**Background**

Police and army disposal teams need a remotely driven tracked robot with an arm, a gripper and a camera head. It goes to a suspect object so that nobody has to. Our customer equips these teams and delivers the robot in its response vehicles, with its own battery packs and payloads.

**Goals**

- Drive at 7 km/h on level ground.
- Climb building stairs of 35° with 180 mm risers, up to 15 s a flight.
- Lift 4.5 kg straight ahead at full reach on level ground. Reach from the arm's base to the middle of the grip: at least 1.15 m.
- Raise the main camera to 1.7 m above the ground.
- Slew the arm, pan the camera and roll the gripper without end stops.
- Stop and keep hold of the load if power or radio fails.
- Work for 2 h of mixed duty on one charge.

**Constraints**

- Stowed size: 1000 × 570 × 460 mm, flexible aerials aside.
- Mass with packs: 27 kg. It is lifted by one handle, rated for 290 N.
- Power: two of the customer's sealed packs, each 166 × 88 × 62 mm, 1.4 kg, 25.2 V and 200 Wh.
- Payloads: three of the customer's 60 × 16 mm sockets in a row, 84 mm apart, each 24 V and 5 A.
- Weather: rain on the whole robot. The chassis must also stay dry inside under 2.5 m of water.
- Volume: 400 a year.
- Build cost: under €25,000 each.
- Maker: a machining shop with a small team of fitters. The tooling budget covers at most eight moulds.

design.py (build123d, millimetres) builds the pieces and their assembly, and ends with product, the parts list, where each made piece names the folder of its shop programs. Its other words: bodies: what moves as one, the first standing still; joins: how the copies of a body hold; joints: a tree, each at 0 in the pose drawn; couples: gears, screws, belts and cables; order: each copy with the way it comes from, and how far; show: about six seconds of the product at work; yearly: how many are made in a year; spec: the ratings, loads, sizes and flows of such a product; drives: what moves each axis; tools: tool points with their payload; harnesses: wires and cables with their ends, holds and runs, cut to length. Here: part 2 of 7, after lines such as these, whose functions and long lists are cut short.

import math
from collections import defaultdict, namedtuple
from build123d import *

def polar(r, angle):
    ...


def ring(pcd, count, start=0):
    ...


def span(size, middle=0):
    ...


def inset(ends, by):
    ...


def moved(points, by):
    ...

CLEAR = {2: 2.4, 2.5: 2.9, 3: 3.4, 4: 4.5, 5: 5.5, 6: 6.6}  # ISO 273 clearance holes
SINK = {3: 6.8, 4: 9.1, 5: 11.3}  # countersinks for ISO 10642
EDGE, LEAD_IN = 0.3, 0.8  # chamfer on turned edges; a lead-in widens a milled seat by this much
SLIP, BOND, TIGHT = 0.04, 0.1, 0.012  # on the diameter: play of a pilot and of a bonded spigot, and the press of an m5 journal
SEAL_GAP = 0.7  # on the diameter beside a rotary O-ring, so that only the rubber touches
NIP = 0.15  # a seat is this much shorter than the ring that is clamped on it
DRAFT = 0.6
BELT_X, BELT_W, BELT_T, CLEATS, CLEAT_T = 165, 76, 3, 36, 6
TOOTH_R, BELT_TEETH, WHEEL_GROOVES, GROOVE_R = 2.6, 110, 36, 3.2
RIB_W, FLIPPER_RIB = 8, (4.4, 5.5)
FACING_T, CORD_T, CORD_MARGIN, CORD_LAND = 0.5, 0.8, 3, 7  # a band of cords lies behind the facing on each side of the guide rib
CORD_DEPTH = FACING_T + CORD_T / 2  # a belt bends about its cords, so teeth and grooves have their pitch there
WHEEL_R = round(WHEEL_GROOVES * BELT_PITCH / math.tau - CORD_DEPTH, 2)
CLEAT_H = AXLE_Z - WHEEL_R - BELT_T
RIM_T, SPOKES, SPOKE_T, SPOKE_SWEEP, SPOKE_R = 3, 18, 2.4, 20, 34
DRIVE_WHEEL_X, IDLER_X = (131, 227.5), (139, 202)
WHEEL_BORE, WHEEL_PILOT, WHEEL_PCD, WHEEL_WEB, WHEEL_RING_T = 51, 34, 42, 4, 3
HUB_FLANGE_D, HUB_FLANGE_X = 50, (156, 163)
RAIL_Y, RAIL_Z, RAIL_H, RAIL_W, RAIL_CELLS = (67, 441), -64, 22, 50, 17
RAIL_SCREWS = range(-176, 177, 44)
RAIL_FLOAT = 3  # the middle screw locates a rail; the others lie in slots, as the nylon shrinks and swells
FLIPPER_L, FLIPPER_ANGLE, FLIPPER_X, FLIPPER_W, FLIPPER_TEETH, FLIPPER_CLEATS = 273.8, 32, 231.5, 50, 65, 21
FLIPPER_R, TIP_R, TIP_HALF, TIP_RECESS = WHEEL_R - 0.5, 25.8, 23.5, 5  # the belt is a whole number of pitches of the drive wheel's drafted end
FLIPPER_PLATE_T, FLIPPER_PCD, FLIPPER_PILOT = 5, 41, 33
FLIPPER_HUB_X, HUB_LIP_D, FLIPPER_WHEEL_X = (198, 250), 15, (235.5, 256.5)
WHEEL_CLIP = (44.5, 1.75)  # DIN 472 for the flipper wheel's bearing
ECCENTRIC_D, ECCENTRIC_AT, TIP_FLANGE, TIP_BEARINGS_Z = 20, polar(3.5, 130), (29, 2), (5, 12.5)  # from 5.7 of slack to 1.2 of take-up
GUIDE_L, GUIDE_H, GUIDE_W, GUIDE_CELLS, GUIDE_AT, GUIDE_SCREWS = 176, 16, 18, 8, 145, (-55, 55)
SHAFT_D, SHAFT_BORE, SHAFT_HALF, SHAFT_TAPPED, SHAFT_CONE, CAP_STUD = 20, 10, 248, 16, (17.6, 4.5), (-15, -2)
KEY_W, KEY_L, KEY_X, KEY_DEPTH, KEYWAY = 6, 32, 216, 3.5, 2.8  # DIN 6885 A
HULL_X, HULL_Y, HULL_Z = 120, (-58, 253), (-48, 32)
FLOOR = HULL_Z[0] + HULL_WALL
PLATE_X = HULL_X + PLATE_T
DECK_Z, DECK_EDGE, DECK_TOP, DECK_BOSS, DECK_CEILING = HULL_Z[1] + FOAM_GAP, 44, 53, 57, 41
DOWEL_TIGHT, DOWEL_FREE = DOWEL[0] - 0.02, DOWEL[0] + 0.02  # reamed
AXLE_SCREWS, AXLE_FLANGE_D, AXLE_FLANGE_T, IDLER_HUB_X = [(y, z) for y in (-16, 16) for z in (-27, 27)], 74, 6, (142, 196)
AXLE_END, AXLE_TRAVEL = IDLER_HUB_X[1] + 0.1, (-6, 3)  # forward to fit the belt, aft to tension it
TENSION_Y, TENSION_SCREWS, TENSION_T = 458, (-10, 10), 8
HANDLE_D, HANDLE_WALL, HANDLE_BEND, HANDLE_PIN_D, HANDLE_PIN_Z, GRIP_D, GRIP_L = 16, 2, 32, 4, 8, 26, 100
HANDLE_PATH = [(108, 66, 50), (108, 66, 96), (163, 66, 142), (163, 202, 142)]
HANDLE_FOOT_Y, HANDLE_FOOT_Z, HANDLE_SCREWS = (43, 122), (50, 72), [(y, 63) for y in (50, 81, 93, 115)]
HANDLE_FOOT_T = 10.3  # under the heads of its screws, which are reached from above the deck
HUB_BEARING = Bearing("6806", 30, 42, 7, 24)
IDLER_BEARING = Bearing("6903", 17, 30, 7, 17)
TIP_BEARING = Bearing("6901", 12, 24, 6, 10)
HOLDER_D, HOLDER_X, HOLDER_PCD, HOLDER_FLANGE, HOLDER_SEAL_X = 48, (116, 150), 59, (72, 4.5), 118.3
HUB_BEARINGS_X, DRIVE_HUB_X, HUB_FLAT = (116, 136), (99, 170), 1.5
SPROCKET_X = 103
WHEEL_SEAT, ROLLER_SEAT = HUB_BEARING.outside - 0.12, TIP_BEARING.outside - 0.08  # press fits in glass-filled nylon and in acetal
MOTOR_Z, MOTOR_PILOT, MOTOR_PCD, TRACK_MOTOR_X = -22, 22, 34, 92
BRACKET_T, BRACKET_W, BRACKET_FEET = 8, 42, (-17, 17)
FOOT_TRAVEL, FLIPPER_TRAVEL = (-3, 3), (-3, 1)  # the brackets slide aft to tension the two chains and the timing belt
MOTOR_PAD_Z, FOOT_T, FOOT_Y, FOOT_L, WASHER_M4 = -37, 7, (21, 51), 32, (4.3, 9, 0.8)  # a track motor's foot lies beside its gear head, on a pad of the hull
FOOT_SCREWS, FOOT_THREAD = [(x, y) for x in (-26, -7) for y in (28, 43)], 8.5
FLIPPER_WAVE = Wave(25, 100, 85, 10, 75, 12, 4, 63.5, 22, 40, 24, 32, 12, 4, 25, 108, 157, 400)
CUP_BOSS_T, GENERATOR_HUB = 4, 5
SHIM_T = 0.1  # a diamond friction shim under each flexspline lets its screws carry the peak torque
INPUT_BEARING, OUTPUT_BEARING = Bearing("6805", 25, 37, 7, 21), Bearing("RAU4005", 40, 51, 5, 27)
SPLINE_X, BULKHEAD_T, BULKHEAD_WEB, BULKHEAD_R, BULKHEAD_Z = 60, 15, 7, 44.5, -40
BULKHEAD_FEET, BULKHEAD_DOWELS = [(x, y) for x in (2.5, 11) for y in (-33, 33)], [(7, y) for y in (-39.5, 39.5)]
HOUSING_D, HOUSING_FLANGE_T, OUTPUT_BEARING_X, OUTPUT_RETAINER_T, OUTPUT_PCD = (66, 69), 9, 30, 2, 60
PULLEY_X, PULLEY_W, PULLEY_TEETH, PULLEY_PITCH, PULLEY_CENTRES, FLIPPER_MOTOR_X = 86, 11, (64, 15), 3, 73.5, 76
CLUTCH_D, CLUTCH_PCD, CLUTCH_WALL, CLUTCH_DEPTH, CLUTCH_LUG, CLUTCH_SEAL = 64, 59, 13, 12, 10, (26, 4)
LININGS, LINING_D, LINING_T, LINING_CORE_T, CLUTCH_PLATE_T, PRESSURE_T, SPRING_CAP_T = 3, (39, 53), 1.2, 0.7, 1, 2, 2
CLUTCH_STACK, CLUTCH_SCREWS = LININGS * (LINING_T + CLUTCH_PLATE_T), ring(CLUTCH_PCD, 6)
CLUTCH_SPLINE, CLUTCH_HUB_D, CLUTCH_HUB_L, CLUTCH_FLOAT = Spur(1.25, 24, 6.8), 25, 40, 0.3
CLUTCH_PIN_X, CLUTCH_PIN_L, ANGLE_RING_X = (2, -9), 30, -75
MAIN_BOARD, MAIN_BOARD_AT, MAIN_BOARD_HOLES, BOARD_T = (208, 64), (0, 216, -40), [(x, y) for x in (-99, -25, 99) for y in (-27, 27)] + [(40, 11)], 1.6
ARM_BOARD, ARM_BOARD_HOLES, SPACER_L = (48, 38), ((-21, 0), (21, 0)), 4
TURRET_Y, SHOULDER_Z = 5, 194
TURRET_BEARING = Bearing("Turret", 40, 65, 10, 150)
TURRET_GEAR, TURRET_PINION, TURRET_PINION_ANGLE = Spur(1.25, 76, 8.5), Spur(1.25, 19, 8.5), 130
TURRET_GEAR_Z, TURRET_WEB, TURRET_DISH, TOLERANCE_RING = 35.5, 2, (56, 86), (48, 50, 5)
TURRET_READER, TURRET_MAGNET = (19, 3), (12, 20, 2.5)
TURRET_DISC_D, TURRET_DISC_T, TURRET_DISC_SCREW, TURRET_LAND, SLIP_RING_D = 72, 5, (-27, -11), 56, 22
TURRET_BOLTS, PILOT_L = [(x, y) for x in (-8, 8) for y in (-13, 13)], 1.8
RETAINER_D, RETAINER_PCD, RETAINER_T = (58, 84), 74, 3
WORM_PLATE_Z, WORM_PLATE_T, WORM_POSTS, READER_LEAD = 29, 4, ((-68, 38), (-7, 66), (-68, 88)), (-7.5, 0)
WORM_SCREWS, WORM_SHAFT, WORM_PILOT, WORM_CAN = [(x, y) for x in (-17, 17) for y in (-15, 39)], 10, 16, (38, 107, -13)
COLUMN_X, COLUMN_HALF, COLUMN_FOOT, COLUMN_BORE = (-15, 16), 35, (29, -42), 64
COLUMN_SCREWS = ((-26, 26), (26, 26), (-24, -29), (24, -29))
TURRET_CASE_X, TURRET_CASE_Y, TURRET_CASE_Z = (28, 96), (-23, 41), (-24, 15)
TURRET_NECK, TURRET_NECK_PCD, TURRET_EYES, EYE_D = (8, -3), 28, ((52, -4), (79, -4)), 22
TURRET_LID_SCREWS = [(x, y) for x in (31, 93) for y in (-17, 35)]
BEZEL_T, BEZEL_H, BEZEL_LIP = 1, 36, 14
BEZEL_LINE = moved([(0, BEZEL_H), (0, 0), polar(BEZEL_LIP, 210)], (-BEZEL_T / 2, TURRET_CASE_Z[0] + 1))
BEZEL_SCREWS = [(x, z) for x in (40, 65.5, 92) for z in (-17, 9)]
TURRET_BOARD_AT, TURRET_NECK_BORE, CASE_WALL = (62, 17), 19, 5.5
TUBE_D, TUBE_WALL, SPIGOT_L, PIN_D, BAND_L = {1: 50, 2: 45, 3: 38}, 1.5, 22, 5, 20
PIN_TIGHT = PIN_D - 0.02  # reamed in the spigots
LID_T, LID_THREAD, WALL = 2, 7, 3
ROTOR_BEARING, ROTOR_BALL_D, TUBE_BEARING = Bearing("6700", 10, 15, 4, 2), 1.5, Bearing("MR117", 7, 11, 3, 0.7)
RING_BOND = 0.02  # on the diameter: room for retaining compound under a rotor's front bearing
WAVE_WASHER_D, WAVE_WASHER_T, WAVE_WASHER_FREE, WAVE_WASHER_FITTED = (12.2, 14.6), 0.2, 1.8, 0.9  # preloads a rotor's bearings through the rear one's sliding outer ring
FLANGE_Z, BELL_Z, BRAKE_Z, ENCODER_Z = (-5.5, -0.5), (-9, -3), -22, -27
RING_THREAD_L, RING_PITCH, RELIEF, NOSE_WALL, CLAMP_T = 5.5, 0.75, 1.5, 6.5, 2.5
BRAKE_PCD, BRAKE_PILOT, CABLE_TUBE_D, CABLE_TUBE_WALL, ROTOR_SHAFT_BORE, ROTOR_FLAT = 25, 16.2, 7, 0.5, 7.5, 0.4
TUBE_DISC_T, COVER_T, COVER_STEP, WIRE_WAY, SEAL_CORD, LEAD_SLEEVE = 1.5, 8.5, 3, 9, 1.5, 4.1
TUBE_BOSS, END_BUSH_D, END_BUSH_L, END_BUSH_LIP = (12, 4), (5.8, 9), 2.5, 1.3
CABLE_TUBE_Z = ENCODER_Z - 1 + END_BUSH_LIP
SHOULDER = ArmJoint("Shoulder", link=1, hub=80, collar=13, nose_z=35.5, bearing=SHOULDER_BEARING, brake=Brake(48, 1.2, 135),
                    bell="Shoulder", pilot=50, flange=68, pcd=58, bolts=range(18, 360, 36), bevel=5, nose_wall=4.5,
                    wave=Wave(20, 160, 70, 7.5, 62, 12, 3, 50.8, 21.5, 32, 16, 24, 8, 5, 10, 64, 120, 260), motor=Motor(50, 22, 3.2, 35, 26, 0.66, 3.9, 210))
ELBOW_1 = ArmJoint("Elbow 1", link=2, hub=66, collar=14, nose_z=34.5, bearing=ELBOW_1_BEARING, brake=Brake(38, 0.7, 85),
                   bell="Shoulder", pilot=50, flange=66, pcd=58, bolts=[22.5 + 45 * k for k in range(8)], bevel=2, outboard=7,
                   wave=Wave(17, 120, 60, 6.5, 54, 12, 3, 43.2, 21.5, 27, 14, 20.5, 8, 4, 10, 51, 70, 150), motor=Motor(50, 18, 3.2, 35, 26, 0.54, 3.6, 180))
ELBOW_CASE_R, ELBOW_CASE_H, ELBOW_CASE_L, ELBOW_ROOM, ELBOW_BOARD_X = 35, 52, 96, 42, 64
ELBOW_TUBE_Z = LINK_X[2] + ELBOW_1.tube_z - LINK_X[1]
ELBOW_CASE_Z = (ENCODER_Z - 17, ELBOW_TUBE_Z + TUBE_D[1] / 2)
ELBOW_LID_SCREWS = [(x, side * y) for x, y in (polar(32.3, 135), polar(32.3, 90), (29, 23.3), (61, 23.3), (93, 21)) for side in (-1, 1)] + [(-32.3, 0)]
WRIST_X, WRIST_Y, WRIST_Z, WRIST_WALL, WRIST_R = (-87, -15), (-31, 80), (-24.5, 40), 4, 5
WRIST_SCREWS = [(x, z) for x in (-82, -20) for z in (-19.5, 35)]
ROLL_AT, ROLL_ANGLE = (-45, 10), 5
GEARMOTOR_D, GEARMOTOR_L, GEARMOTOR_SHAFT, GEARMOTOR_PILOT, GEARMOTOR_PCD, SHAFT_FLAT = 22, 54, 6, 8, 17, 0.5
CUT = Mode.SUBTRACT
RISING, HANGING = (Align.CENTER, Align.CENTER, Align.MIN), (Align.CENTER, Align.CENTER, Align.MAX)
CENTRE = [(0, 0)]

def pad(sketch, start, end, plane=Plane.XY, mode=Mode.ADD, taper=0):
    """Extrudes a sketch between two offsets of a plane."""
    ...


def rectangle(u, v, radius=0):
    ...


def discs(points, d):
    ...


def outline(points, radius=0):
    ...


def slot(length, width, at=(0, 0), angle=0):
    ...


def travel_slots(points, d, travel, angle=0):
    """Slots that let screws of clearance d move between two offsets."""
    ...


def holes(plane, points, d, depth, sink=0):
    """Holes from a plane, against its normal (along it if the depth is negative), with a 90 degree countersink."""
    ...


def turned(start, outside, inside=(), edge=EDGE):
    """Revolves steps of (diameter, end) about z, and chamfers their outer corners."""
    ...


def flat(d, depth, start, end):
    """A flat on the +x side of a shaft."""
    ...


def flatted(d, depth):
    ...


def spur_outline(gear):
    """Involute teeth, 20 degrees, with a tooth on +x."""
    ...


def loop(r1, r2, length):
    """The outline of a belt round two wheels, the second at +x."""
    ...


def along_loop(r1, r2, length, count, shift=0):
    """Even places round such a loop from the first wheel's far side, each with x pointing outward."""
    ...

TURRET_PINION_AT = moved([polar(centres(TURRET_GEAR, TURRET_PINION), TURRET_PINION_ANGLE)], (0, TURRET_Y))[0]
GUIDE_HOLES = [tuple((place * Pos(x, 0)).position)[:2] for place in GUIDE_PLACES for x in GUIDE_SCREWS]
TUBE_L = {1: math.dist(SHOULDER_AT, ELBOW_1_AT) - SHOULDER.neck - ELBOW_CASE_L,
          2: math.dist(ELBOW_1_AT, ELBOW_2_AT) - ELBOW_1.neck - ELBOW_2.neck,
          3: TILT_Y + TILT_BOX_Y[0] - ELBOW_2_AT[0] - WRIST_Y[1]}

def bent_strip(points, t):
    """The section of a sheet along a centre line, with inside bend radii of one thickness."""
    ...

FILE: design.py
def make_handle_foot():
    x, y, _ = HANDLE_PATH[0]
    half, height, (front, back) = HULL_X - x, HANDLE_FOOT_Z[1] - HANDLE_FOOT_Z[0], (end - y for end in HANDLE_FOOT_Y)
    with BuildPart() as foot:
        pad(outline([(half, front), (half, back), (-3, back), (-half, 8), (-half, -8), (-3, front)], 3), 0, height)
        holes(Plane.XY.offset(height), CENTRE, HANDLE_D + 0.2, height, HANDLE_D + 1)
        heads, screws = Plane.YZ.offset(half - HANDLE_FOOT_T), moved(HANDLE_SCREWS, (-y, -HANDLE_FOOT_Z[0]))
        holes(heads, screws, CLEAR[5], -HANDLE_FOOT_T)
        holes(heads, screws, 9.5, 2 * half)
        holes(Plane.YZ.offset(half), [(0, HANDLE_PIN_Z)], HANDLE_PIN_D, 2 * half)
    return foot.part


def make_sleeve(bore, outside, length, edge=0):
    """Bands, bushes, seals, washers and spacers."""
    with BuildPart() as sleeve:
        turned(0, [(outside, length)], [(bore, length)], edge)
    return sleeve.part


# Belts and wheels

def guide_rib(grow=0):
    """Section of the belts' V rib: (distance outward from the belt's running side, across)."""
    return [(1, -RIB_W / 2 - grow), (0, -RIB_W / 2 - grow), (-TOOTH_R - grow, 1 - RIB_W / 2 - grow), (-TOOTH_R - grow, RIB_W / 2 - 1 + grow), (0, RIB_W / 2 + grow), (1, RIB_W / 2 + grow)]


def make_cleat(width):
    """x points away from the belt's inner face."""
    top, half = BELT_T + CLEAT_H, width / 2 - 2
    with BuildPart() as cleat:
        with BuildSketch(Plane.XZ) as face:
            Polygon((1, -half), (BELT_T + 1, -half), (top, 9 - half), (top, half - 9), (BELT_T + 1, half), (1, half), align=None)
            fillet(face.vertices().group_by(Axis.X)[-1], 14)
        extrude(amount=CLEAT_T, both=True)
        pad(outline([(1, -CLEAT_T / 2), (top, -CLEAT_T / 3), (top, CLEAT_T / 3), (1, CLEAT_T / 2)]), -half, half, mode=Mode.INTERSECT)
    return cleat.part


def cord_width(width):
    return width / 2 - CORD_MARGIN - CORD_LAND


def cord_places(width):
    return [Pos(0, 0, side * (CORD_LAND + cord_width(width) / 2)) for side in (-1, 1)]


def belt_loop(b, depth):
    """The outline of a belt at a depth behind its running side."""
    return loop(b.near_r + depth, b.far_r + depth, b.length)


def along_cords(b, count):
    """Places on the running side that are evenly spaced along the cords."""
    return [place * Pos(-CORD_DEPTH, 0) for place in along_loop(b.near_r + CORD_DEPTH, b.far_r + CORD_DEPTH, b.length, count, b.shift)]


def toothed_band(b, depth):
    """Back, teeth and guide rib, from a depth behind the running side."""
    back, teeth = belt_loop(b, BELT_T), [(p.position.X, p.position.Y) for p in along_cords(b, b.teeth)]
    with BuildPart() as band:
        pad(back - belt_loop(b, depth) + discs(teeth, 2 * (TOOTH_R - 0.1 - depth)), *span(b.width))
        pad(back - belt_loop(b, depth - b.rib[1]), *span(b.rib[0] - 2 * depth))
    return band.part


def make_cord_band(b):
    with BuildPart() as band:
        pad(belt_loop(b, FACING_T + CORD_T) - belt_loop(b, FACING_T), *span(cord_width(b.width)))
    return band.part


def make_belt_facing(b):
    """Covers the cords, teeth and rib, and slides on the rails and guides with a friction of about 0.2."""
    with BuildPart() as facing:
        add(toothed_band(b, 0))
        add(toothed_band(b, FACING_T), mode=CUT)
    return facing.part


def make_belt(b):
    """Rubber, pressed through two endless bands of aramid cords into a fabric facing; drawn and moulded as it lies on its wheels"""
    cleat, cords = make_cleat(b.width), make_cord_band(b)
    with BuildPart() as belt:
        add(toothed_band(b, FACING_T))
        with Locations(*along_cords(b, b.cleats)):
            add(cleat)
        with Locations(*cord_places(b.width)):
            add(cords, mode=CUT)
    return belt.part


def spoke_window(hub_r, grow):
    """One opening between two curved spokes, under the corrugated rim."""
    step = 360 / SPOKES
    root, tip = Vector(polar(hub_r, -SPOKE_SWEEP)), Vector(WHEEL_R - GROOVE_R, 0)
    chord = tip - root
    centre = (root + tip) / 2 + chord.normalized().rotate(Axis.Z, 90) * math.sqrt(SPOKE_R ** 2 - chord.length ** 2 / 4)
    ahead = centre.rotate(Axis.Z, step)
    between = (discs([(centre.X, centre.Y)], 2 * (SPOKE_R + grow) - SPOKE_T) - discs([(ahead.X, ahead.Y)], 2 * (SPOKE_R - grow) + SPOKE_T)) & discs(CENTRE, 2 * (WHEEL_R - RIM_T + grow))
    between = between - discs(CENTRE, 2 * (hub_r - grow)) - discs(ring(2 * WHEEL_R, WHEEL_GROOVES)[:3], 2 * (GROOVE_R + RIM_T - grow))
    return between.faces().sort_by_distance(polar(WHEEL_R - 10, step / 3))[0]


def spoked_wheel(ends, bore, r=WHEEL_R):
    """Rim, spokes and hub tube, with draft both ways from the parting at z = 0."""
    for end in ends:
        grow, far = abs(end) * math.tan(math.radians(DRAFT)), Plane.XY.offset(end)
        turn = (180 * (end < 0), 0, 0)
        with BuildPart() as window:
            loft([spoke_window(bore / 2 + RIM_T, 0), far * spoke_window(bore / 2 + RIM_T, grow)], ruled=True)
        Cone(r, r - grow, abs(end), rotation=turn, align=RISING)
        with PolarLocations(WHEEL_R, WHEEL_GROOVES):
            Cone(GROOVE_R, GROOVE_R + grow, abs(end), rotation=turn, align=RISING, mode=CUT)
        with PolarLocations(0, SPOKES):
            add(window.part, mode=CUT)


def hub_hollow(bore, start, end):
    with Locations((0, 0, start)):
        Cone(bore / 2, bore / 2 + abs(end - start) * math.tan(math.radians(DRAFT)), abs(end - start), rotation=(180 * (end < start), 0, 0), align=RISING, mode=CUT)


def rib_channel():
    """Section of the channel in which the belt's rib runs, carried out past the rim."""
    points = moved(guide_rib(0.9), (WHEEL_R, 0))
    return outline([(WHEEL_R + 40, points[0][1] - 1), *points[1:-1], (WHEEL_R + 40, points[-1][1] + 1)])


def make_main_wheel(faces):
    ends = [x - BELT_X for x in faces]
    with BuildPart() as wheel:
        spoked_wheel(ends, WHEEL_BORE)
        floor = WHEEL_R - TOOTH_R - 1.1
        revolve(Plane.XZ * outline([(floor - RIM_T, 0), (floor - RIM_T + 0.2, -6), (floor, -7.5), (floor, 7.5), (floor - RIM_T + 0.2, 6)]), Axis.Z)
        revolve(Plane.XZ * rib_channel(), Axis.Z, mode=CUT)
        for end in ends:
            hub_hollow(WHEEL_BORE, math.copysign(WHEEL_WEB / 2, end), end)
        holes(Plane.XY.offset(WHEEL_WEB / 2), CENTRE, WHEEL_PILOT + 0.2, WHEEL_WEB)
        holes(Plane.XY.offset(WHEEL_WEB / 2), ring(WHEEL_PCD, 6), CLEAR[4], WHEEL_WEB)
    return wheel.part


def make_drive_wheel():
    return make_main_wheel(DRIVE_WHEEL_X)


def make_idler_wheel():
    return make_main_wheel(IDLER_X)


def make_wheel_ring():
    """Spreads the six screws' load over a wheel's web."""
    with BuildPart() as washer:
        turned(0, [(HUB_FLANGE_D, WHEEL_RING_T)], [(WHEEL_PILOT + 0.5, WHEEL_RING_T)], edge=0)
        holes(Plane.XY.offset(WHEEL_RING_T), ring(WHEEL_PCD, 6), CLEAR[4], WHEEL_RING_T)
    return washer.part


def make_flipper_wheel(bored=True):
    """The bearing seats on z = 0; its seat is moulded small, then bored and grooved for the circlip."""
    seat = FLIPPER_HUB_X[1] - HUB_BEARING.width
    inner, outer = (x - seat for x in FLIPPER_WHEEL_X)
    with BuildPart() as wheel:
        spoked_wheel((inner, outer), HUB_BEARING.outside, FLIPPER_R)
        hub_hollow(HUB_BEARING.outside - 0.8, 0, outer)
        if bored:
            holes(Plane.XY.offset(HUB_BEARING.width), CENTRE, WHEEL_SEAT, HUB_BEARING.width)
            holes(Plane.XY.offset(HUB_BEARING.width), CENTRE, WHEEL_CLIP[0], -WHEEL_CLIP[1] - 0.1)
        hub_hollow(HUB_BEARING.outside + 0.4, HUB_BEARING.width, outer)
        hub_hollow(HUB_BEARING.outside, -RIM_T, inner)
        holes(Plane.XY, CENTRE, HUB_BEARING.outside - 4, RIM_T)
    return wheel.part


def make_slotted_support(length, height, width, cells, screws, screw, floor, floating=()):
    """A belt support with slanting ribs, open away from the plate that it is screwed to. floating: further screws, in slots."""
    pitch, wall = length / cells, 1.8
    a, b, lean = pitch / 2 - wall * 0.6, height / 2 - wall - width * math.tan(math.radians(DRAFT)), height / 5

    def cell(x, z):
        draft = (width - z) * math.tan(math.radians(DRAFT))
        u, v = a - draft * math.hypot(b, lean) / b, b - draft
        return Plane.XY.offset(z) * outline([(x + along * u + up * v * lean / b, up * v) for along, up in ((-1, -1), (1, -1), (1, 1), (-1, 1))], 1.5 - draft)

    with BuildPart() as support:
        end, slant = length / 2 + wall * 0.8, lean * height / 2 / b
        pad(outline([(-end - slant, -height / 2), (end - slant, -height / 2), (end + slant, height / 2), (-end + slant, height / 2)], 2.5), 0, width, taper=DRAFT)
        for k in range(cells):
            loft([cell((k + 0.5) * pitch - length / 2, z) for z in (floor, width)], ruled=True, mode=CUT)
        holes(Plane.XY.offset(floor), [(x, 0) for x in screws], CLEAR[screw], floor)
        if floating:
            pad(travel_slots([(x, 0) for x in floating], CLEAR[screw], span(RAIL_FLOAT)), 0, floor, mode=CUT)
    return support.part


def make_belt_rail():
    return make_slotted_support(RAIL_Y[1] - RAIL_Y[0], RAIL_H, RAIL_W, RAIL_CELLS, [0], 4, WALL, [x for x in RAIL_SCREWS if x])


def make_flipper_guide():
    return make_slotted_support(GUIDE_L, GUIDE_H, GUIDE_W, GUIDE_CELLS, GUIDE_SCREWS, 3, LID_T)


# Axles

def make_bearing_holder():
    """The flange seats on z = 0."""
    inner, outer = (x - PLATE_X for x in HOLDER_X)
    (d, t), seal = HOLDER_FLANGE, HOLDER_SEAL_X - PLATE_X
    with BuildPart() as holder:
        turned(inner, [(HOLDER_D - SLIP, seal - 1), (HOLDER_D - 2.5, seal + 1), (HOLDER_D - SLIP, 0), (d, t), (HOLDER_D, outer)],
               [(HUB_BEARING.outside, inner + HUB_BEARING.width), (HUB_BEARING.outside - 3, HUB_BEARINGS_X[1] - PLATE_X), (HUB_BEARING.outside, outer)])
        holes(Plane.XY.offset(t), ring(HOLDER_PCD, 6, 30), CLEAR[4], t, SINK[4])
    return holder.part


def make_drive_hub():
    """The wheel seats on z = 0."""
    def z(x):
        return x - HUB_FLANGE_X[1]

    d, end = HUB_BEARING.bore, z(DRIVE_HUB_X[1])
    with BuildPart() as hub:
        turned(z(DRIVE_HUB_X[0]), [(d, z(SPROCKET_X - 1.6)), (28.6, z(SPROCKET_X)), (d, z(HUB_FLANGE_X[0])),  # DIN 471 groove
                                   (HUB_FLANGE_D, 0), (WHEEL_PILOT, end)], [(SHAFT_D + 1, end - 20), (23, end - 4), (28, end)])
        flat(d, HUB_FLAT, z(DRIVE_HUB_X[0]), z(HUB_BEARINGS_X[0] + 0.5))
        holes(Plane.XY, ring(WHEEL_PCD, 6), 4, -z(HUB_FLANGE_X[0]))
    return hub.part


def make_idler_hub():
    inner, outer = (x - HUB_FLANGE_X[1] for x in IDLER_HUB_X)
    t, b = HUB_FLANGE_X[1] - HUB_FLANGE_X[0], IDLER_BEARING
    with BuildPart() as hub:
        turned(inner, [(WHEEL_PILOT + 1, -t), (HUB_FLANGE_D, 0), (WHEEL_PILOT, outer)], [(b.outside, inner + b.width), (b.outside - 3, outer - b.width), (b.outside, outer)])
        holes(Plane.XY, ring(WHEEL_PCD, 6), 4, t)
    return hub.part


def make_stub_axle():
    seat, end = IDLER_HUB_X[0] - PLATE_X, AXLE_END - PLATE_X
    with BuildPart() as axle:
        turned(0, [(AXLE_FLANGE_D, AXLE_FLANGE_T), (IDLER_BEARING.bore + 3, seat), (IDLER_BEARING.bore, end)])
        holes(Plane.XY.offset(end), CENTRE, 6, 15)
        holes(Plane.XY, AXLE_SCREWS, 5, -AXLE_FLANGE_T)
    return axle.part


def make_tension_block():
    with BuildPart() as block:
        pad(rectangle(span(12), span(30), 2), 0, TENSION_T)
        holes(Plane.XY.offset(TENSION_T), [(0, z) for z in TENSION_SCREWS], CLEAR[4], TENSION_T)
        holes(Plane.YZ.offset(6), [(0, TENSION_T / 2)], 4, 12)
    return block.part


def motor_flange(stand):
    """The plate that takes a motor's face on z = 0, with the outline of what it stands on."""
    pad((discs(CENTRE, BRACKET_W + 2) & rectangle(span(BRACKET_W), span(60))) + stand, 0, BRACKET_T)
    holes(Plane.XY, CENTRE, MOTOR_PILOT, -BRACKET_T, MOTOR_PILOT + LEAD_IN)
    holes(Plane.XY.offset(BRACKET_T), ring(MOTOR_PCD, 4), CLEAR[3], BRACKET_T, SINK[3])


def make_motor_bracket():
    """For the flipper motor; the foot lies at -y."""
    foot = FLOOR - MOTOR_Z
    with BuildPart() as bracket:
        motor_flange(rectangle(span(BRACKET_W), (foot, 0)))
        holes(Plane.XZ.offset(-foot), [(x, BRACKET_T / 2) for x in BRACKET_FEET], 4, 12)
    return bracket.part


def make_track_motor_bracket():
    """The foot reaches back beside the gear head. Its four screws clamp it metal on metal, and hold 2.8 kN against the chain's 0.42."""
    sole = MOTOR_PAD_Z - MOTOR_Z
    with BuildPart() as bracket:
        motor_flange(outline([(0, sole), (FOOT_Y[1], sole), (FOOT_Y[1], sole + FOOT_T), polar(BRACKET_W / 2 + 1, 55)]))
        pad(rectangle(FOOT_Y, (sole, sole + FOOT_T)), -FOOT_L, 0)
        pad(travel_slots([(v, u) for u, v in FOOT_SCREWS], CLEAR[4], FOOT_TRAVEL), -sole - FOOT_T, -sole, Plane.XZ, CUT)
    return bracket.part


# Flippers and their drive

def make_cross_shaft(milled=True):
    """Ground to h6. The keyways lie on +x, the way the flippers point."""
    with BuildPart() as shaft:
        turned(-SHAFT_HALF, [(SHAFT_D, SHAFT_HALF)], [(12, SHAFT_TAPPED - SHAFT_HALF), (SHAFT_BORE, SHAFT_HALF - SHAFT_TAPPED), (12, SHAFT_HALF)], edge=0)
        for side in (-1, 1):  # cones lead the bushes and seals on
            cone = [(SHAFT_CONE[0] / 2, side * SHAFT_HALF), (SHAFT_D / 2, side * SHAFT_HALF), (SHAFT_D / 2, side * (SHAFT_HALF - SHAFT_CONE[1]))]
            revolve(Plane.XZ * outline(cone), Axis.Z, mode=CUT)
        if milled:
            pad(Sketch() + [slot(KEY_L, KEY_W, (0, side * KEY_X), 90) for side in (-1, 1)], SHAFT_D / 2 - KEY_DEPTH, SHAFT_D, Plane.YZ, CUT)
            holes(Plane.XZ.offset(SHAFT_D / 2), [(0, x) for x in CLUTCH_PIN_X], 6, SHAFT_D)
    return shaft.part


def make_flipper_hub():
    """The plate seats on z = 0; the cap clamps the lip in its bore on the shaft's end."""
    seat = FLIPPER_X - FLIPPER_PLATE_T / 2
    inner, outer = (x - seat for x in FLIPPER_HUB_X)
    with BuildPart() as hub:
        turned(inner, [(FLIPPER_PILOT, -5), (HUB_FLANGE_D, 0), (FLIPPER_PILOT - 0.2, outer - HUB_BEARING.width), (HUB_BEARING.bore, outer - 0.1)],
               [(SHAFT_D + SLIP, SHAFT_HALF - seat), (HUB_LIP_D, outer - 0.1)])
        pad(rectangle((0, SHAFT_D / 2 + KEYWAY), span(KEY_W)), inner, outer, mode=CUT)
        holes(Plane.XY, ring(FLIPPER_PCD, 6, 30), CLEAR[4], 5)
    return hub.part


def make_flipper_cap():
    top = FLIPPER_WHEEL_X[1] - FLIPPER_HUB_X[1]
    with BuildPart() as cap:
        turned(CAP_STUD[0], [(12, CAP_STUD[1]), (9.5, 0), (FLIPPER_PILOT, top)], edge=0.5)
        holes(Plane.XY.offset(top), CENTRE, 18, 2)
        holes(Plane.XY.offset(top - 2), ring(11, 2), 3, 3)  # for a pin spanner
    return cap.part


def make_flipper_plate():
    margin = FLIPPER_RIB[1] + 1
    with BuildPart() as plate:
        blade = loop(FLIPPER_R - margin, TIP_R - margin, FLIPPER_L) & outline([(-14, -26), (70, -66), (300, -66), (300, 66), (70, 66), (-14, 26)])
        pad(blade + discs(CENTRE, 60), 0, FLIPPER_PLATE_T)
        face = Plane.XY.offset(FLIPPER_PLATE_T)
        holes(face, CENTRE, FLIPPER_PILOT, FLIPPER_PLATE_T)
        holes(face, moved([ECCENTRIC_AT], (FLIPPER_L, 0)), ECCENTRIC_D, FLIPPER_PLATE_T)
        pad(slot(30, 9, (90, 0), 90), 0, FLIPPER_PLATE_T, mode=CUT)
        holes(face, [(112, 0)], 14, FLIPPER_PLATE_T)
        holes(face, [(142, 0)], 7, FLIPPER_PLATE_T)
        holes(face, ring(FLIPPER_PCD, 6, 30), 4, FLIPPER_PLATE_T)
        holes(face, GUIDE_HOLES, CLEAR[3], FLIPPER_PLATE_T)
    return plate.part


def make_tip_roller():
    """z = 0 is the flipper's middle plane; the belt's rib runs between the two rollers."""
    b, (inner, outer) = TIP_BEARING, TIP_BEARINGS_Z
    with BuildPart() as roller:
        turned(FLIPPER_PLATE_T / 2 + 0.5, [(2 * (TIP_R - TOOTH_R + 0.1), TIP_HALF)],
               [(TIP_FLANGE[0] + 1, inner), (ROLLER_SEAT, inner + b.width), (b.outside - 2.5, outer), (ROLLER_SEAT, TIP_HALF - TIP_RECESS), (34, TIP_HALF)])
    return roller.part


def make_tip_axle(milled=True):
    """Its eccentric is turned in the plate to tension the belt; the outer screw then clamps the plate between flange and collar."""
    b, (d, t), half, plate = TIP_BEARING, TIP_FLANGE, TIP_HALF - TIP_RECESS - 0.3, FLIPPER_PLATE_T / 2
    with BuildPart() as axle:
        turned(-half, [(b.bore, -TIP_BEARINGS_Z[0]), (b.bore + 3, -plate - t), (d, plate - 0.3), (b.bore, half)])
        if milled:
            pad(discs(CENTRE, d + 1) - discs([ECCENTRIC_AT], ECCENTRIC_D - SLIP), -plate, plate, mode=CUT)
        for side in (-1, 1):
            holes(Plane.XY.offset(side * half), CENTRE, 6, side * 15)
    return axle.part


def make_tip_collar():
    b, (d, t), plate = TIP_BEARING, TIP_FLANGE, FLIPPER_PLATE_T / 2
    with BuildPart() as collar:
        turned(plate, [(d, plate + t), (b.bore + 3, TIP_BEARINGS_Z[0])], [(b.bore + BOND, TIP_BEARINGS_Z[0])], edge=0)
    return collar.part


def make_gear_bulkhead():
    """The circular spline seats on z = 0."""
    wave, b, sole = FLIPPER_WAVE, INPUT_BEARING, Plane.XZ.offset(-BULKHEAD_Z)
    screws = ring(wave.pcd, wave.screws, 180 / wave.screws)
    with BuildPart() as bulkhead:
        pad(discs(CENTRE, 2 * BULKHEAD_R) + rectangle(span(2 * BULKHEAD_R), (BULKHEAD_Z, 0)), -2, BULKHEAD_WEB)
        pad(discs(CENTRE, b.outside + 7), BULKHEAD_WEB, BULKHEAD_T)
        for side in (-1, 1):
            pad(rectangle((side * 28.5, side * BULKHEAD_R), (BULKHEAD_Z, BULKHEAD_Z + 13)) - discs(screws, 7.6), BULKHEAD_WEB, BULKHEAD_T)
        holes(Plane.XY.offset(-2), CENTRE, wave.outside, -2)
        holes(Plane.XY.offset(BULKHEAD_T), CENTRE, b.outside, 2 * b.width, b.outside + LEAD_IN)
        holes(Plane.XY.offset(1), CENTRE, b.outside - 3, 1)
        holes(Plane.XY, screws, CLEAR[wave.thread], -BULKHEAD_WEB)
        holes(sole, [(y, x) for x, y in BULKHEAD_FEET], 4, 9.5)
        holes(sole, [(y, x) for x, y in BULKHEAD_DOWELS], DOWEL_FREE, 9)
    return bulkhead.part


def make_gear_housing():
    """The circular spline seats on z = 0 and centres it; its crossed roller bearing carries the flexspline, and locates the cross shaft through the clutch."""
    wave, b, (inside, outside), end = FLIPPER_WAVE, OUTPUT_BEARING, HOUSING_D, OUTPUT_BEARING_X - SPLINE_X
    with BuildPart() as housing:
        turned(end + NIP, [(outside, -HOUSING_FLANGE_T), (2 * BULKHEAD_R, 2)], [(b.outside, end + b.width), (b.outside - 3, end + 7), (inside, 0), (wave.outside, 2)])
        holes(Plane.XY, ring(wave.pcd, wave.screws, 180 / wave.screws), wave.thread, HOUSING_FLANGE_T)
        holes(Plane.XY.offset(end), ring(OUTPUT_PCD, 6), 3, -7)
    return housing.part


def make_output_retainer():
    with BuildPart() as retainer:
        turned(0, [(HOUSING_D[1], OUTPUT_RETAINER_T)], [(OUTPUT_BEARING.outside - 3.4, OUTPUT_RETAINER_T)], edge=0)
        holes(Plane.XY.offset(OUTPUT_RETAINER_T), ring(OUTPUT_PCD, 6), CLEAR[3], OUTPUT_RETAINER_T, SINK[3])
    return retainer.part


def make_input_sleeve():
    d, length = INPUT_BEARING.bore, PULLEY_X + PULLEY_W - SPLINE_X
    with BuildPart() as sleeve:
        turned(-GENERATOR_HUB, [(d, length)], [(SHAFT_D + 1, length)])
        flat(d, ROTOR_FLAT, -GENERATOR_HUB, FLIPPER_WAVE.width - 0.7)
        flat(d, ROTOR_FLAT, length - PULLEY_W - 1, length)
    return sleeve.part


def clutch_lugs(width, d):
    """Six rays between the clutch's screws."""
    with BuildSketch() as sketch:
        for angle in (30, 90, 150):
            Rectangle(d, width, rotation=angle)
    return sketch.sketch


def make_clutch_drum():
    """The flexspline seats on z = 0, round a pilot; the output bearing and the clutch lie below. A seal on the shaft keeps the gear's grease from the plates."""
    wave, b, rim = FLIPPER_WAVE, OUTPUT_BEARING, -CLUTCH_WALL - CLUTCH_DEPTH
    shoulder = OUTPUT_BEARING_X - SPLINE_X + wave.cup
    back = shoulder - OUTPUT_RETAINER_T - 0.5
    with BuildPart() as drum:
        turned(rim, [(CLUTCH_D, back), (b.bore + 3, shoulder), (b.bore, shoulder + b.width), (b.bore - 1.4, shoulder + b.width + 1.1), (b.bore, -SHIM_T), (wave.bore - SLIP / 2, PILOT_L)],
               [(LINING_D[1] + 0.5, -CLUTCH_WALL), (CLUTCH_SEAL[0], CLUTCH_SEAL[1] - CLUTCH_WALL), (SHAFT_D + 1, PILOT_L)])
        pad(clutch_lugs(CLUTCH_LUG + 0.2, CLUTCH_D), rim, -CLUTCH_WALL, mode=CUT)
        holes(Plane.XY, ring(wave.boss_pcd, wave.boss_screws), wave.boss_thread, 8.5)
        holes(Plane.XY.offset(rim), CLUTCH_SCREWS, 3, rim - back)
    return drum.part

def make_clutch_hub():
    """Its splined head carries the linings, and lies between the drum's floor and the pressure plate."""
    face = SPLINE_X - FLIPPER_WAVE.cup - CLUTCH_WALL - CLUTCH_FLOAT
    with BuildPart() as hub:
        turned(-CLUTCH_HUB_L, [(CLUTCH_HUB_D, -1)])
        pad(spur_outline(CLUTCH_SPLINE), -CLUTCH_SPLINE.width, 0)
        holes(Plane.XY, CENTRE, SHAFT_D + SLIP, CLUTCH_HUB_L)
        holes(Plane.XZ.offset(CLUTCH_HUB_D / 2), [(0, x - face) for x in CLUTCH_PIN_X], 6, CLUTCH_HUB_D)
    return hub.part


def make_clutch_lining():
    """A steel core with teeth inside, sintered on both faces."""
    spline = CLUTCH_SPLINE._replace(module=1.005 * CLUTCH_SPLINE.module)
    with BuildPart() as lining:
        turned(0, [(LINING_D[1], LINING_T)], [(LINING_D[0], LINING_T)], edge=0)
        pad(discs(CENTRE, LINING_D[1]) - spur_outline(spline) - discs(CENTRE, spline.module * (spline.teeth - 1.4)), *span(LINING_CORE_T, LINING_T / 2))
    return lining.part


def make_clutch_plate(t=CLUTCH_PLATE_T, bore=LINING_D[0] - 2):
    with BuildPart() as plate:
        pad(discs(CENTRE, LINING_D[1]) + clutch_lugs(CLUTCH_LUG, CLUTCH_D - 1) - discs(CENTRE, bore), 0, t)
    return plate.part


def make_pressure_plate(milled=True):
    """Recessed for the head of the hub."""
    with BuildPart() as plate:
        add(make_clutch_plate(PRESSURE_T, CLUTCH_HUB_D + 1))
        if milled:
            holes(Plane.XY.offset(PRESSURE_T), CENTRE, CLUTCH_SPLINE.module * (CLUTCH_SPLINE.teeth + 3), CLUTCH_SPLINE.width + 2 * CLUTCH_FLOAT - CLUTCH_STACK)
    return plate.part


def make_spring_cap():
    """Its six screws set the disc springs."""
    with BuildPart() as cap:
        turned(0, [(CLUTCH_D + 1, SPRING_CAP_T)], [(CLUTCH_HUB_D + 1, SPRING_CAP_T)], edge=0)
        holes(Plane.XY.offset(SPRING_CAP_T), CLUTCH_SCREWS, CLEAR[3], SPRING_CAP_T)
    return cap.part


def make_board(size, points, screw):
    with BuildPart() as board:
        pad(rectangle(span(size[0]), span(size[1]), 3), 0, BOARD_T)
        holes(Plane.XY.offset(BOARD_T), points, screw + 0.2, BOARD_T)
    return board.part


def make_main_board():
    return make_board(MAIN_BOARD, MAIN_BOARD_HOLES, 3)


def make_arm_board():
    return make_board(ARM_BOARD, ARM_BOARD_HOLES, 2)


# Turret

def seal_groove(bore, z):
    """Steps of a shaft with an O-ring groove, for a ring that runs in this bore."""
    return [(bore - SEAL_GAP, z - 1), (bore - 2.5, z + 1)]


def make_turret_spindle():
    """The bearing's top lies on z = 0."""
    b = TURRET_BEARING
    disc = DECK_BOSS + 1 - DECK_CEILING - b.width
    with BuildPart() as spindle:
        turned(PILOT_L + 0.1 - b.width, [(b.bore, 0), (b.bore + 8, 0.6), *seal_groove(TURRET_LAND, 3), (TURRET_LAND - SEAL_GAP, disc), (TURRET_DISC_D, disc + TURRET_DISC_T)], [(SLIP_RING_D, disc + TURRET_DISC_T)])
        revolve(Plane.XZ * outline(moved([(-4, 0), (0, 0), (0, -4)], (TURRET_DISC_D / 2, disc + TURRET_DISC_T))), Axis.Z, mode=CUT)
        holes(Plane.XY.offset(disc + TURRET_DISC_T), TURRET_BOLTS, CLEAR[4], 30)
        holes(Plane.XY.offset(disc + TURRET_DISC_T), [TURRET_DISC_SCREW], 2.5, TURRET_DISC_T)  # accessory hole, closed by a screw
    return spindle.part


def make_tolerance_ring(shaft, bore, width):
    return make_sleeve(shaft - SLIP, bore + SLIP, width)


def make_turret_hub():
    """The gear seats on z = 0; the hub clamps the bearing's inner ring and houses the encoder."""
    face = DECK_CEILING - TURRET_GEAR_Z
    with BuildPart() as hub:
        turned(-TURRET_WEB, [(TURRET_DISH[0], 0), (TOLERANCE_RING[0], face), (TURRET_BEARING.bore - SLIP, face + PILOT_L)], [(TURRET_MAGNET[1] + BOND, face - 1), (SLIP_RING_D + 1, face + PILOT_L)])
        holes(Plane.XY.offset(-TURRET_WEB), TURRET_BOLTS, CLEAR[4], -TURRET_WEB - face - PILOT_L, SINK[4])
    return hub.part


def make_turret_dish():
    with BuildPart() as dish:
        pad(discs(CENTRE, TURRET_DISH[1]) - discs(CENTRE, TURRET_DISH[0]), TURRET_WEB, TOLERANCE_RING[2])
    return dish.part


def make_turret_gear(milled=True):
    """Dished round the bearing's retainer. It slips on its tolerance ring at 45 N m, before teeth or worm come to harm."""
    _, bore, width = TOLERANCE_RING
    with BuildPart() as gear:
        pad(spur_outline(TURRET_GEAR), 0, TURRET_GEAR.width)
        holes(Plane.XY.offset(width), CENTRE, TURRET_DISH[1], -TURRET_GEAR.width)
        holes(Plane.XY, CENTRE, bore, -width, bore + LEAD_IN)
        if milled:
            add(make_turret_dish(), mode=CUT)
    return gear.part


def make_pinion(gear, shaft, depth=SHAFT_FLAT):
    with BuildPart() as pinion:
        pad(spur_outline(gear) - flatted(shaft, depth), 0, gear.width)
    return pinion.part


def make_bearing_retainer():
    with BuildPart() as retainer:
        turned(0, [(RETAINER_D[1], RETAINER_T)], [(RETAINER_D[0], RETAINER_T)], edge=0)
        holes(Plane.XY.offset(RETAINER_T), ring(RETAINER_PCD, 8, 22.5), CLEAR[3], RETAINER_T, SINK[3])
    return retainer.part


def make_worm_plate():
    """Carries the turret's motor and encoder, and holds the slip ring's stator."""
    with BuildPart() as plate:
        pad(outline([(-14, -5), (6.5, -5), (6.5, 72), (-14, 97), (-75, 97), (-75, 30)], 5), 0, WORM_PLATE_T)
        face = Plane.XY.offset(WORM_PLATE_T)
        holes(face, [(0, TURRET_Y)], 8.2, WORM_PLATE_T)
        holes(face, [TURRET_PINION_AT], WORM_PILOT + 0.3, WORM_PLATE_T)
        holes(face, [*WORM_POSTS, *moved([READER_LEAD], (0, TURRET_Y))], CLEAR[4], WORM_PLATE_T)
        holes(face, moved(WORM_SCREWS, TURRET_PINION_AT), CLEAR[4], WORM_PLATE_T, SINK[4])
    return plate.part


def column_outline(bottom):
    half, (foot, low) = COLUMN_HALF, COLUMN_FOOT
    with BuildSketch() as sketch:
        side = [(foot, low), (foot, low + 1), (foot - 3, low + 4), (half, -12), (half, half)]
        Polygon(*side, *[(-y, z) for y, z in side[::-1]], align=None)
        fillet(sketch.vertices().filter_by(lambda v: v.Y > low + 5), 18)
        fillet(sketch.vertices().filter_by(lambda v: low + 2 < v.Y < low + 5), 5.5)  # the foot blends into the disc
    return sketch.sketch & rectangle(span(3 * half), (bottom, 2 * half))


def make_turret_column():
    j, (x0, x1), low = SHOULDER, COLUMN_X, COLUMN_FOOT[1]
    with BuildPart() as column:
        pad(column_outline(low), x0, x1, Plane.YZ)
        pad(discs(CENTRE, SLIP_RING_D - SLIP), low - 2, low)
        holes(Plane.YZ.offset(x1), CENTRE, COLUMN_BORE, x1 - x0 - WALL)
        holes(Plane.YZ.offset(x0), CENTRE, j.pilot, -WALL, j.pilot + LEAD_IN)
        holes(Plane.YZ.offset(x0), j.bolts, CLEAR[3], -WALL)
        holes(Plane.YZ.offset(x1), COLUMN_SCREWS, 3, 9)
        holes(Plane.XY.offset(low), TURRET_BOLTS, 4, -16)
        holes(Plane.XY.offset(low - 2), CENTRE, 14, -15)
    return column.part


def make_turret_neck():
    """Closes the column and carries the turret camera; z = 0 lies on the column."""
    length = TURRET_CASE_X[0] - COLUMN_X[1]
    with BuildPart() as neck:
        pad(column_outline(COLUMN_FOOT[1] + 7.5), 0, WALL)
        pad(discs([TURRET_NECK], TURRET_NECK_PCD + 8), WALL, length)
        holes(Plane.XY, [TURRET_NECK], TURRET_NECK_BORE, -length, TURRET_NECK_BORE + 1)
        holes(Plane.XY, moved(ring(TURRET_NECK_PCD, 4, 45), TURRET_NECK), CLEAR[3], -length, SINK[3])
        holes(Plane.XY, COLUMN_SCREWS, CLEAR[3], -WALL)
    return neck.part


def make_turret_case():
    (x0, _), (y0, _), (z0, z1) = TURRET_CASE_X, TURRET_CASE_Y, TURRET_CASE_Z
    with BuildPart() as case:
        pad(rectangle(TURRET_CASE_X, TURRET_CASE_Y, 2), z0, z1)
        pad(rectangle(inset(TURRET_CASE_X, CASE_WALL), (y0 + 7, TURRET_CASE_Y[1] - 2.5), 4.5), z0 + WALL, z1, mode=CUT)
        holes(Plane.XY.offset(z1), TURRET_LID_SCREWS, 2.5, LID_THREAD)
        holes(Plane.XY.offset(z0), moved(ARM_BOARD_HOLES, TURRET_BOARD_AT), 2, -WALL)
        holes(Plane.YZ.offset(x0), [TURRET_NECK], TURRET_NECK_BORE, -CASE_WALL)
        holes(Plane.YZ.offset(x0), moved(ring(TURRET_NECK_PCD, 4, 45), TURRET_NECK), 3, -CASE_WALL)
        holes(Plane.XZ.offset(-y0), TURRET_EYES, EYE_D + BOND, 12)
        holes(Plane.XZ.offset(-y0), BEZEL_SCREWS, 2, 4.3)
    return case.part


def make_lid(sketch, screws, t):
    """A lid, or the full-face gasket under it."""
    with BuildPart() as lid:
        pad(sketch, 0, t)
        holes(Plane.XY.offset(t), screws, CLEAR[2.5], t)
    return lid.part


def make_turret_lid(t=LID_T):
    return make_lid(rectangle(TURRET_CASE_X, TURRET_CASE_Y, 2), TURRET_LID_SCREWS, t)


def make_turret_bezel():
    """Its back lies on y = 0; the lip shades the lens from the deck."""
    with BuildPart() as bezel:
        pad(bent_strip(BEZEL_LINE, BEZEL_T), 36, TURRET_CASE_X[1], Plane.YZ)
        holes(Plane.XZ.offset(BEZEL_T), TURRET_EYES, EYE_D + 2.4, BEZEL_T)
        holes(Plane.XZ.offset(BEZEL_T), BEZEL_SCREWS, CLEAR[2], BEZEL_T)
    return bezel.part


# Arm joints: one layout in three sizes

def make_spindle(j):
    """Holds the stator inside, the joint's bearing outside and the flexspline on the pilot of its nose."""
    m, b, w, end = j.motor, j.bearing, j.wave, j.nose_z + PILOT_L
    with BuildPart() as spindle:
        turned(FLANGE_Z[0], [(j.flange, FLANGE_Z[1]), *seal_groove(j.seal, j.seal_z), (j.land, j.front_z), (min(j.land, b.outside - 4), j.bearing_z - 0.6), (b.bore + 3, j.bearing_z),
                             (b.bore, j.clamp_z - NIP), (w.boss, j.nose_z - SHIM_T), (w.bore - SLIP / 2, end)],
               [(m.outside + 2, FLANGE_Z[0] + 1.5), (m.outside + 0.05, j.stack_z + m.stack), (m.outside - 1.6, j.front_z), (ROTOR_BEARING.outside, j.front_z + ROTOR_BEARING.width),
                (13, j.front_z + ROTOR_BEARING.width + 0.6), (11, end)])
        holes(Plane.XY.offset(FLANGE_Z[0]), j.bolts, 3, -7)
        holes(Plane.XY.offset(j.clamp_z), j.clamp_screws, 3, 7.5)
        holes(Plane.XY.offset(j.nose_z), ring(w.boss_pcd, w.boss_screws), w.boss_thread, {3: 5.7, 4: 8, 5: j.nose_z - j.front_z}[w.boss_thread])
    return spindle.part


def make_clamp_ring(j):
    """Clamps the bearing's inner ring on the spindle."""
    with BuildPart() as clamp:
        turned(0, [(j.bearing.bore + 3, CLAMP_T)], [(j.bearing.bore - 15, CLAMP_T)], edge=0)
        holes(Plane.XY.offset(CLAMP_T), j.clamp_screws, CLEAR[3], CLAMP_T, SINK[3])
    return clamp.part


def make_end_bell(j):
    d, (low, high) = j.motor.outside, BELL_Z
    with BuildPart() as bell:
        turned(low - 1, [(BRAKE_PILOT - SLIP, low), (j.pilot - SLIP, FLANGE_Z[0]), (d + 2 - SLIP, FLANGE_Z[0] + 1.5), (20, high)],
               [(12, high - ROTOR_BEARING.width - WAVE_WASHER_FITTED), (ROTOR_BEARING.outside + SLIP / 2, high)])
        holes(Plane.XY.offset(low), ring(BRAKE_PCD, 3, 60), 2, -5)
        holes(Plane.XY.offset(low), [j.lead], LEAD_SLEEVE + 0.4, -5)
    return bell.part


def make_rotor_shaft(j):
    """The front bearing is bonded on: a driving wave generator pushes the shaft away from that bearing's shoulder."""
    d, m, end = ROTOR_BEARING.bore, j.motor, j.top_z - TUBE_BOSS[1] - 0.5
    with BuildPart() as shaft:
        turned(BRAKE_Z + 4, [(d, BELL_Z[1]), (d + 1.6, j.stack_z), (m.bore - 0.03, j.stack_z + m.stack), (m.bore + 2, j.stack_z + m.stack + 1.5), (d + 1.6, j.front_z), (d - RING_BOND, end)],
               [(ROTOR_SHAFT_BORE, end)], edge=0.2)
        flat(d, ROTOR_FLAT, BRAKE_Z + 4, BELL_Z[0] - 1.5)
        flat(d - RING_BOND, ROTOR_FLAT, j.spline_z - GENERATOR_HUB, end)
    return shaft.part


def make_seal_ring(j):
    """Screws into the hub, clamps the outer ring and runs on the spindle's O-ring."""
    with BuildPart() as nut:
        turned(0, [(j.hub, j.collar - 0.2), (j.thread - 1.2, j.collar - 0.2 + RELIEF), (j.thread, j.thread_z), (j.thread - 1.2, j.bearing_z)],
               [(j.seal, j.bearing_z - 2), (j.bearing.outside - 3.6, j.bearing_z)])
        for side in (-1, 1):  # for a hook spanner
            holes(Plane.XZ.offset(side * j.hub / 2), [(0, j.collar / 2 - 0.1)], 2.2, side * 2.5)
    return nut.part


def keyhole(d, width, length):
    """A barrel with a neck along +x."""
    with BuildSketch() as sketch:
        Circle(d / 2)
        Rectangle(length, width, align=(Align.MIN, Align.CENTER))
        fillet(sketch.vertices().filter_by(lambda v: 1 < v.X < length - 1), 12)
    return sketch.sketch


def tube_spigot(link, plane, at, start, end):
    """The hollow stub that a link's tube is bonded over."""
    d = TUBE_D[link] - 2 * TUBE_WALL - BOND
    pad(discs([at], d) - discs([at], round(d) - 6), start, end, plane)
    way = math.copysign(1, end - start)
    with BuildPart() as lead_in:
        revolve(Plane.XZ * outline([(d / 2 - 0.5, 0), (d / 2, 0), (d / 2, -0.5 * way)]), Axis.Z)
    with Locations(plane.offset(end).location * Pos(*at)):
        add(lead_in.part, mode=CUT)


def make_hub(j):
    w, b = j.wave, j.bearing
    with BuildPart() as hub:
        pad(keyhole(j.hub, TUBE_D[j.link], j.neck - WALL), j.collar, j.rim_z)
        pad(discs([(0, j.tube_z)], TUBE_D[j.link] - 0.4), j.neck - WALL, j.neck, Plane.YZ)
        tube_spigot(j.link, Plane.YZ, (0, j.tube_z), j.neck, j.neck + SPIGOT_L)
        mouth, top = Plane.XY.offset(j.collar), Plane.XY.offset(j.rim_z)
        holes(mouth, CENTRE, j.thread, -RING_THREAD_L - RELIEF)
        holes(mouth, CENTRE, j.throat, j.collar - j.bearing_z - 0.5)
        holes(mouth, CENTRE, b.outside, j.collar - j.clamp_z)
        holes(mouth, CENTRE, b.outside - 2.6, j.collar - j.spline_z + 9)
        holes(top, CENTRE, w.outside, j.rim_z - j.spline_z, w.outside + LEAD_IN)
        holes(top, CENTRE, round(w.pitch) + 2, j.rim_z - j.spline_z + 9)
        holes(Plane.XY.offset(j.spline_z), j.spline_screws, w.thread, 9)
        # The cable comes down the neck from the cover and goes on into the tube
        holes(top, [(j.wire_x, 0)], WIRE_WAY + 1, j.rim_z - j.way_z, WIRE_WAY + 1 + LEAD_IN)
        holes(Plane.YZ.offset(j.neck), [(0, j.way_z + 5)], 24, j.neck - j.wire_x + 2)
        holes(Plane.XY.offset(j.tube_z + TUBE_D[j.link] / 2), [(j.neck + SPIGOT_L / 2, 0)], PIN_TIGHT, TUBE_D[j.link])
    return hub.part


def make_hub_cover(j):
    w = j.wave
    with BuildPart() as cover:
        pad(loop(j.hub / 2, WIRE_WAY - 0.3, j.wire_x), 0, COVER_T)
        chamfer(cover.edges().group_by(Axis.Z)[-1], j.bevel)
        pad(discs(CENTRE, w.pcd - 10) + travel_slots(CENTRE, WIRE_WAY + 1, (0, j.wire_x - COVER_STEP)), 0, COVER_T - 1.5, mode=CUT)
        pad(travel_slots(CENTRE, WIRE_WAY + 1, (0, j.wire_x)), 0, COVER_T - 1.5 - COVER_STEP, mode=CUT)  # the cable's way steps down under the bevel
        for x, y in j.disc_screws:  # room for their heads
            pad(slot(2 * math.hypot(x, y) + 7, 7, angle=math.degrees(math.atan2(y, x))) & discs([(x, y)], 20), 0, 3.4, mode=CUT)
        top = Plane.XY.offset(COVER_T)
        holes(top, j.cover_screws, CLEAR[3], COVER_T)
        holes(top, j.cover_screws, 6.2, 3)
    return cover.part


def make_tube_disc(j):
    """Closes the gear's grease room; the hub's bore centres it, and its reamed boss the cable tube."""
    d, length = TUBE_BOSS
    with BuildPart() as disc:
        turned(-length, [(d, 0), (j.wave.outside - SLIP, TUBE_DISC_T)], [(CABLE_TUBE_D, TUBE_DISC_T - END_BUSH_L), (END_BUSH_D[1], TUBE_DISC_T)], edge=0.2)
        holes(Plane.XY.offset(TUBE_DISC_T), j.spline_screws, CLEAR[3], TUBE_DISC_T)
    return disc.part


def make_cable_tube(j):
    """Turns with the hub, and runs in a bearing beside the encoder's ring."""
    return make_sleeve(CABLE_TUBE_D - 2 * CABLE_TUBE_WALL, CABLE_TUBE_D - SLIP / 2, j.rim_z - END_BUSH_LIP - CABLE_TUBE_Z)


def make_link_tube(link):
    d, length = TUBE_D[link], TUBE_L[link]
    with BuildPart() as tube:
        turned(0, [(d, length)], [(d - 2 * TUBE_WALL, length)], edge=0)
        holes(Plane.YZ.offset(d / 2), [(0, SPIGOT_L / 2), (0, length - SPIGOT_L / 2)], PIN_D, d)
    return tube.part


def make_elbow_case():
    """The end of link 1, in the coordinates of elbow 1's spindle; it houses the brake, encoder and driver."""
    j, (low, high) = ELBOW_1, ELBOW_CASE_Z
    with BuildPart() as case:
        pad(keyhole(2 * ELBOW_CASE_R, ELBOW_CASE_H, ELBOW_CASE_L), low, high)
        pad(rectangle(span(2 * ELBOW_CASE_R + 1), span(3 * ELBOW_CASE_R)), FLANGE_Z[0], high, mode=CUT)
        tube_spigot(1, Plane.YZ, (0, ELBOW_TUBE_Z), ELBOW_CASE_L, ELBOW_CASE_L + SPIGOT_L)
        pad(discs(CENTRE, 59) + discs(ring(52, 8, 22.5), 13) + rectangle((0, ELBOW_CASE_L - 5), span(ELBOW_ROOM), 6.5), low, FLANGE_Z[0] - WALL, mode=CUT)
        pad(rectangle((ELBOW_CASE_R + WALL, ELBOW_CASE_L - 5), span(ELBOW_ROOM), 6.5), low, high - WALL, mode=CUT)
        face = Plane.XY.offset(FLANGE_Z[0])
        holes(face, CENTRE, j.pilot, WALL, j.pilot + LEAD_IN)
        holes(face, j.bolts, CLEAR[3], WALL)
        holes(Plane.XY.offset(high), moved(ARM_BOARD_HOLES, (ELBOW_BOARD_X, 0)), 2, WALL)
        holes(Plane.XY.offset(low), ELBOW_LID_SCREWS, 2.5, -LID_THREAD)
        holes(Plane.YZ.offset(ELBOW_CASE_L), [(0, ELBOW_TUBE_Z)], 30, 5)
        holes(Plane.XY.offset(high), [(ELBOW_CASE_L + SPIGOT_L / 2, 0)], PIN_TIGHT, TUBE_D[1])
    return case.part


def make_elbow_lid(t=LID_T):
    return make_lid(keyhole(2 * ELBOW_CASE_R, ELBOW_CASE_H, ELBOW_CASE_L), ELBOW_LID_SCREWS, t)


# Gripper

def wrist_outline():
    """The housing seen from the front, about the roll axis."""
    return rectangle([x - ROLL_AT[0] for x in (WRIST_X[0], WRIST_X[1] + LID_T)], [z - ROLL_AT[1] for z in WRIST_Z], WRIST_R)


def wrist_screws():
    return moved(WRIST_SCREWS, (-ROLL_AT[0], -ROLL_AT[1]))
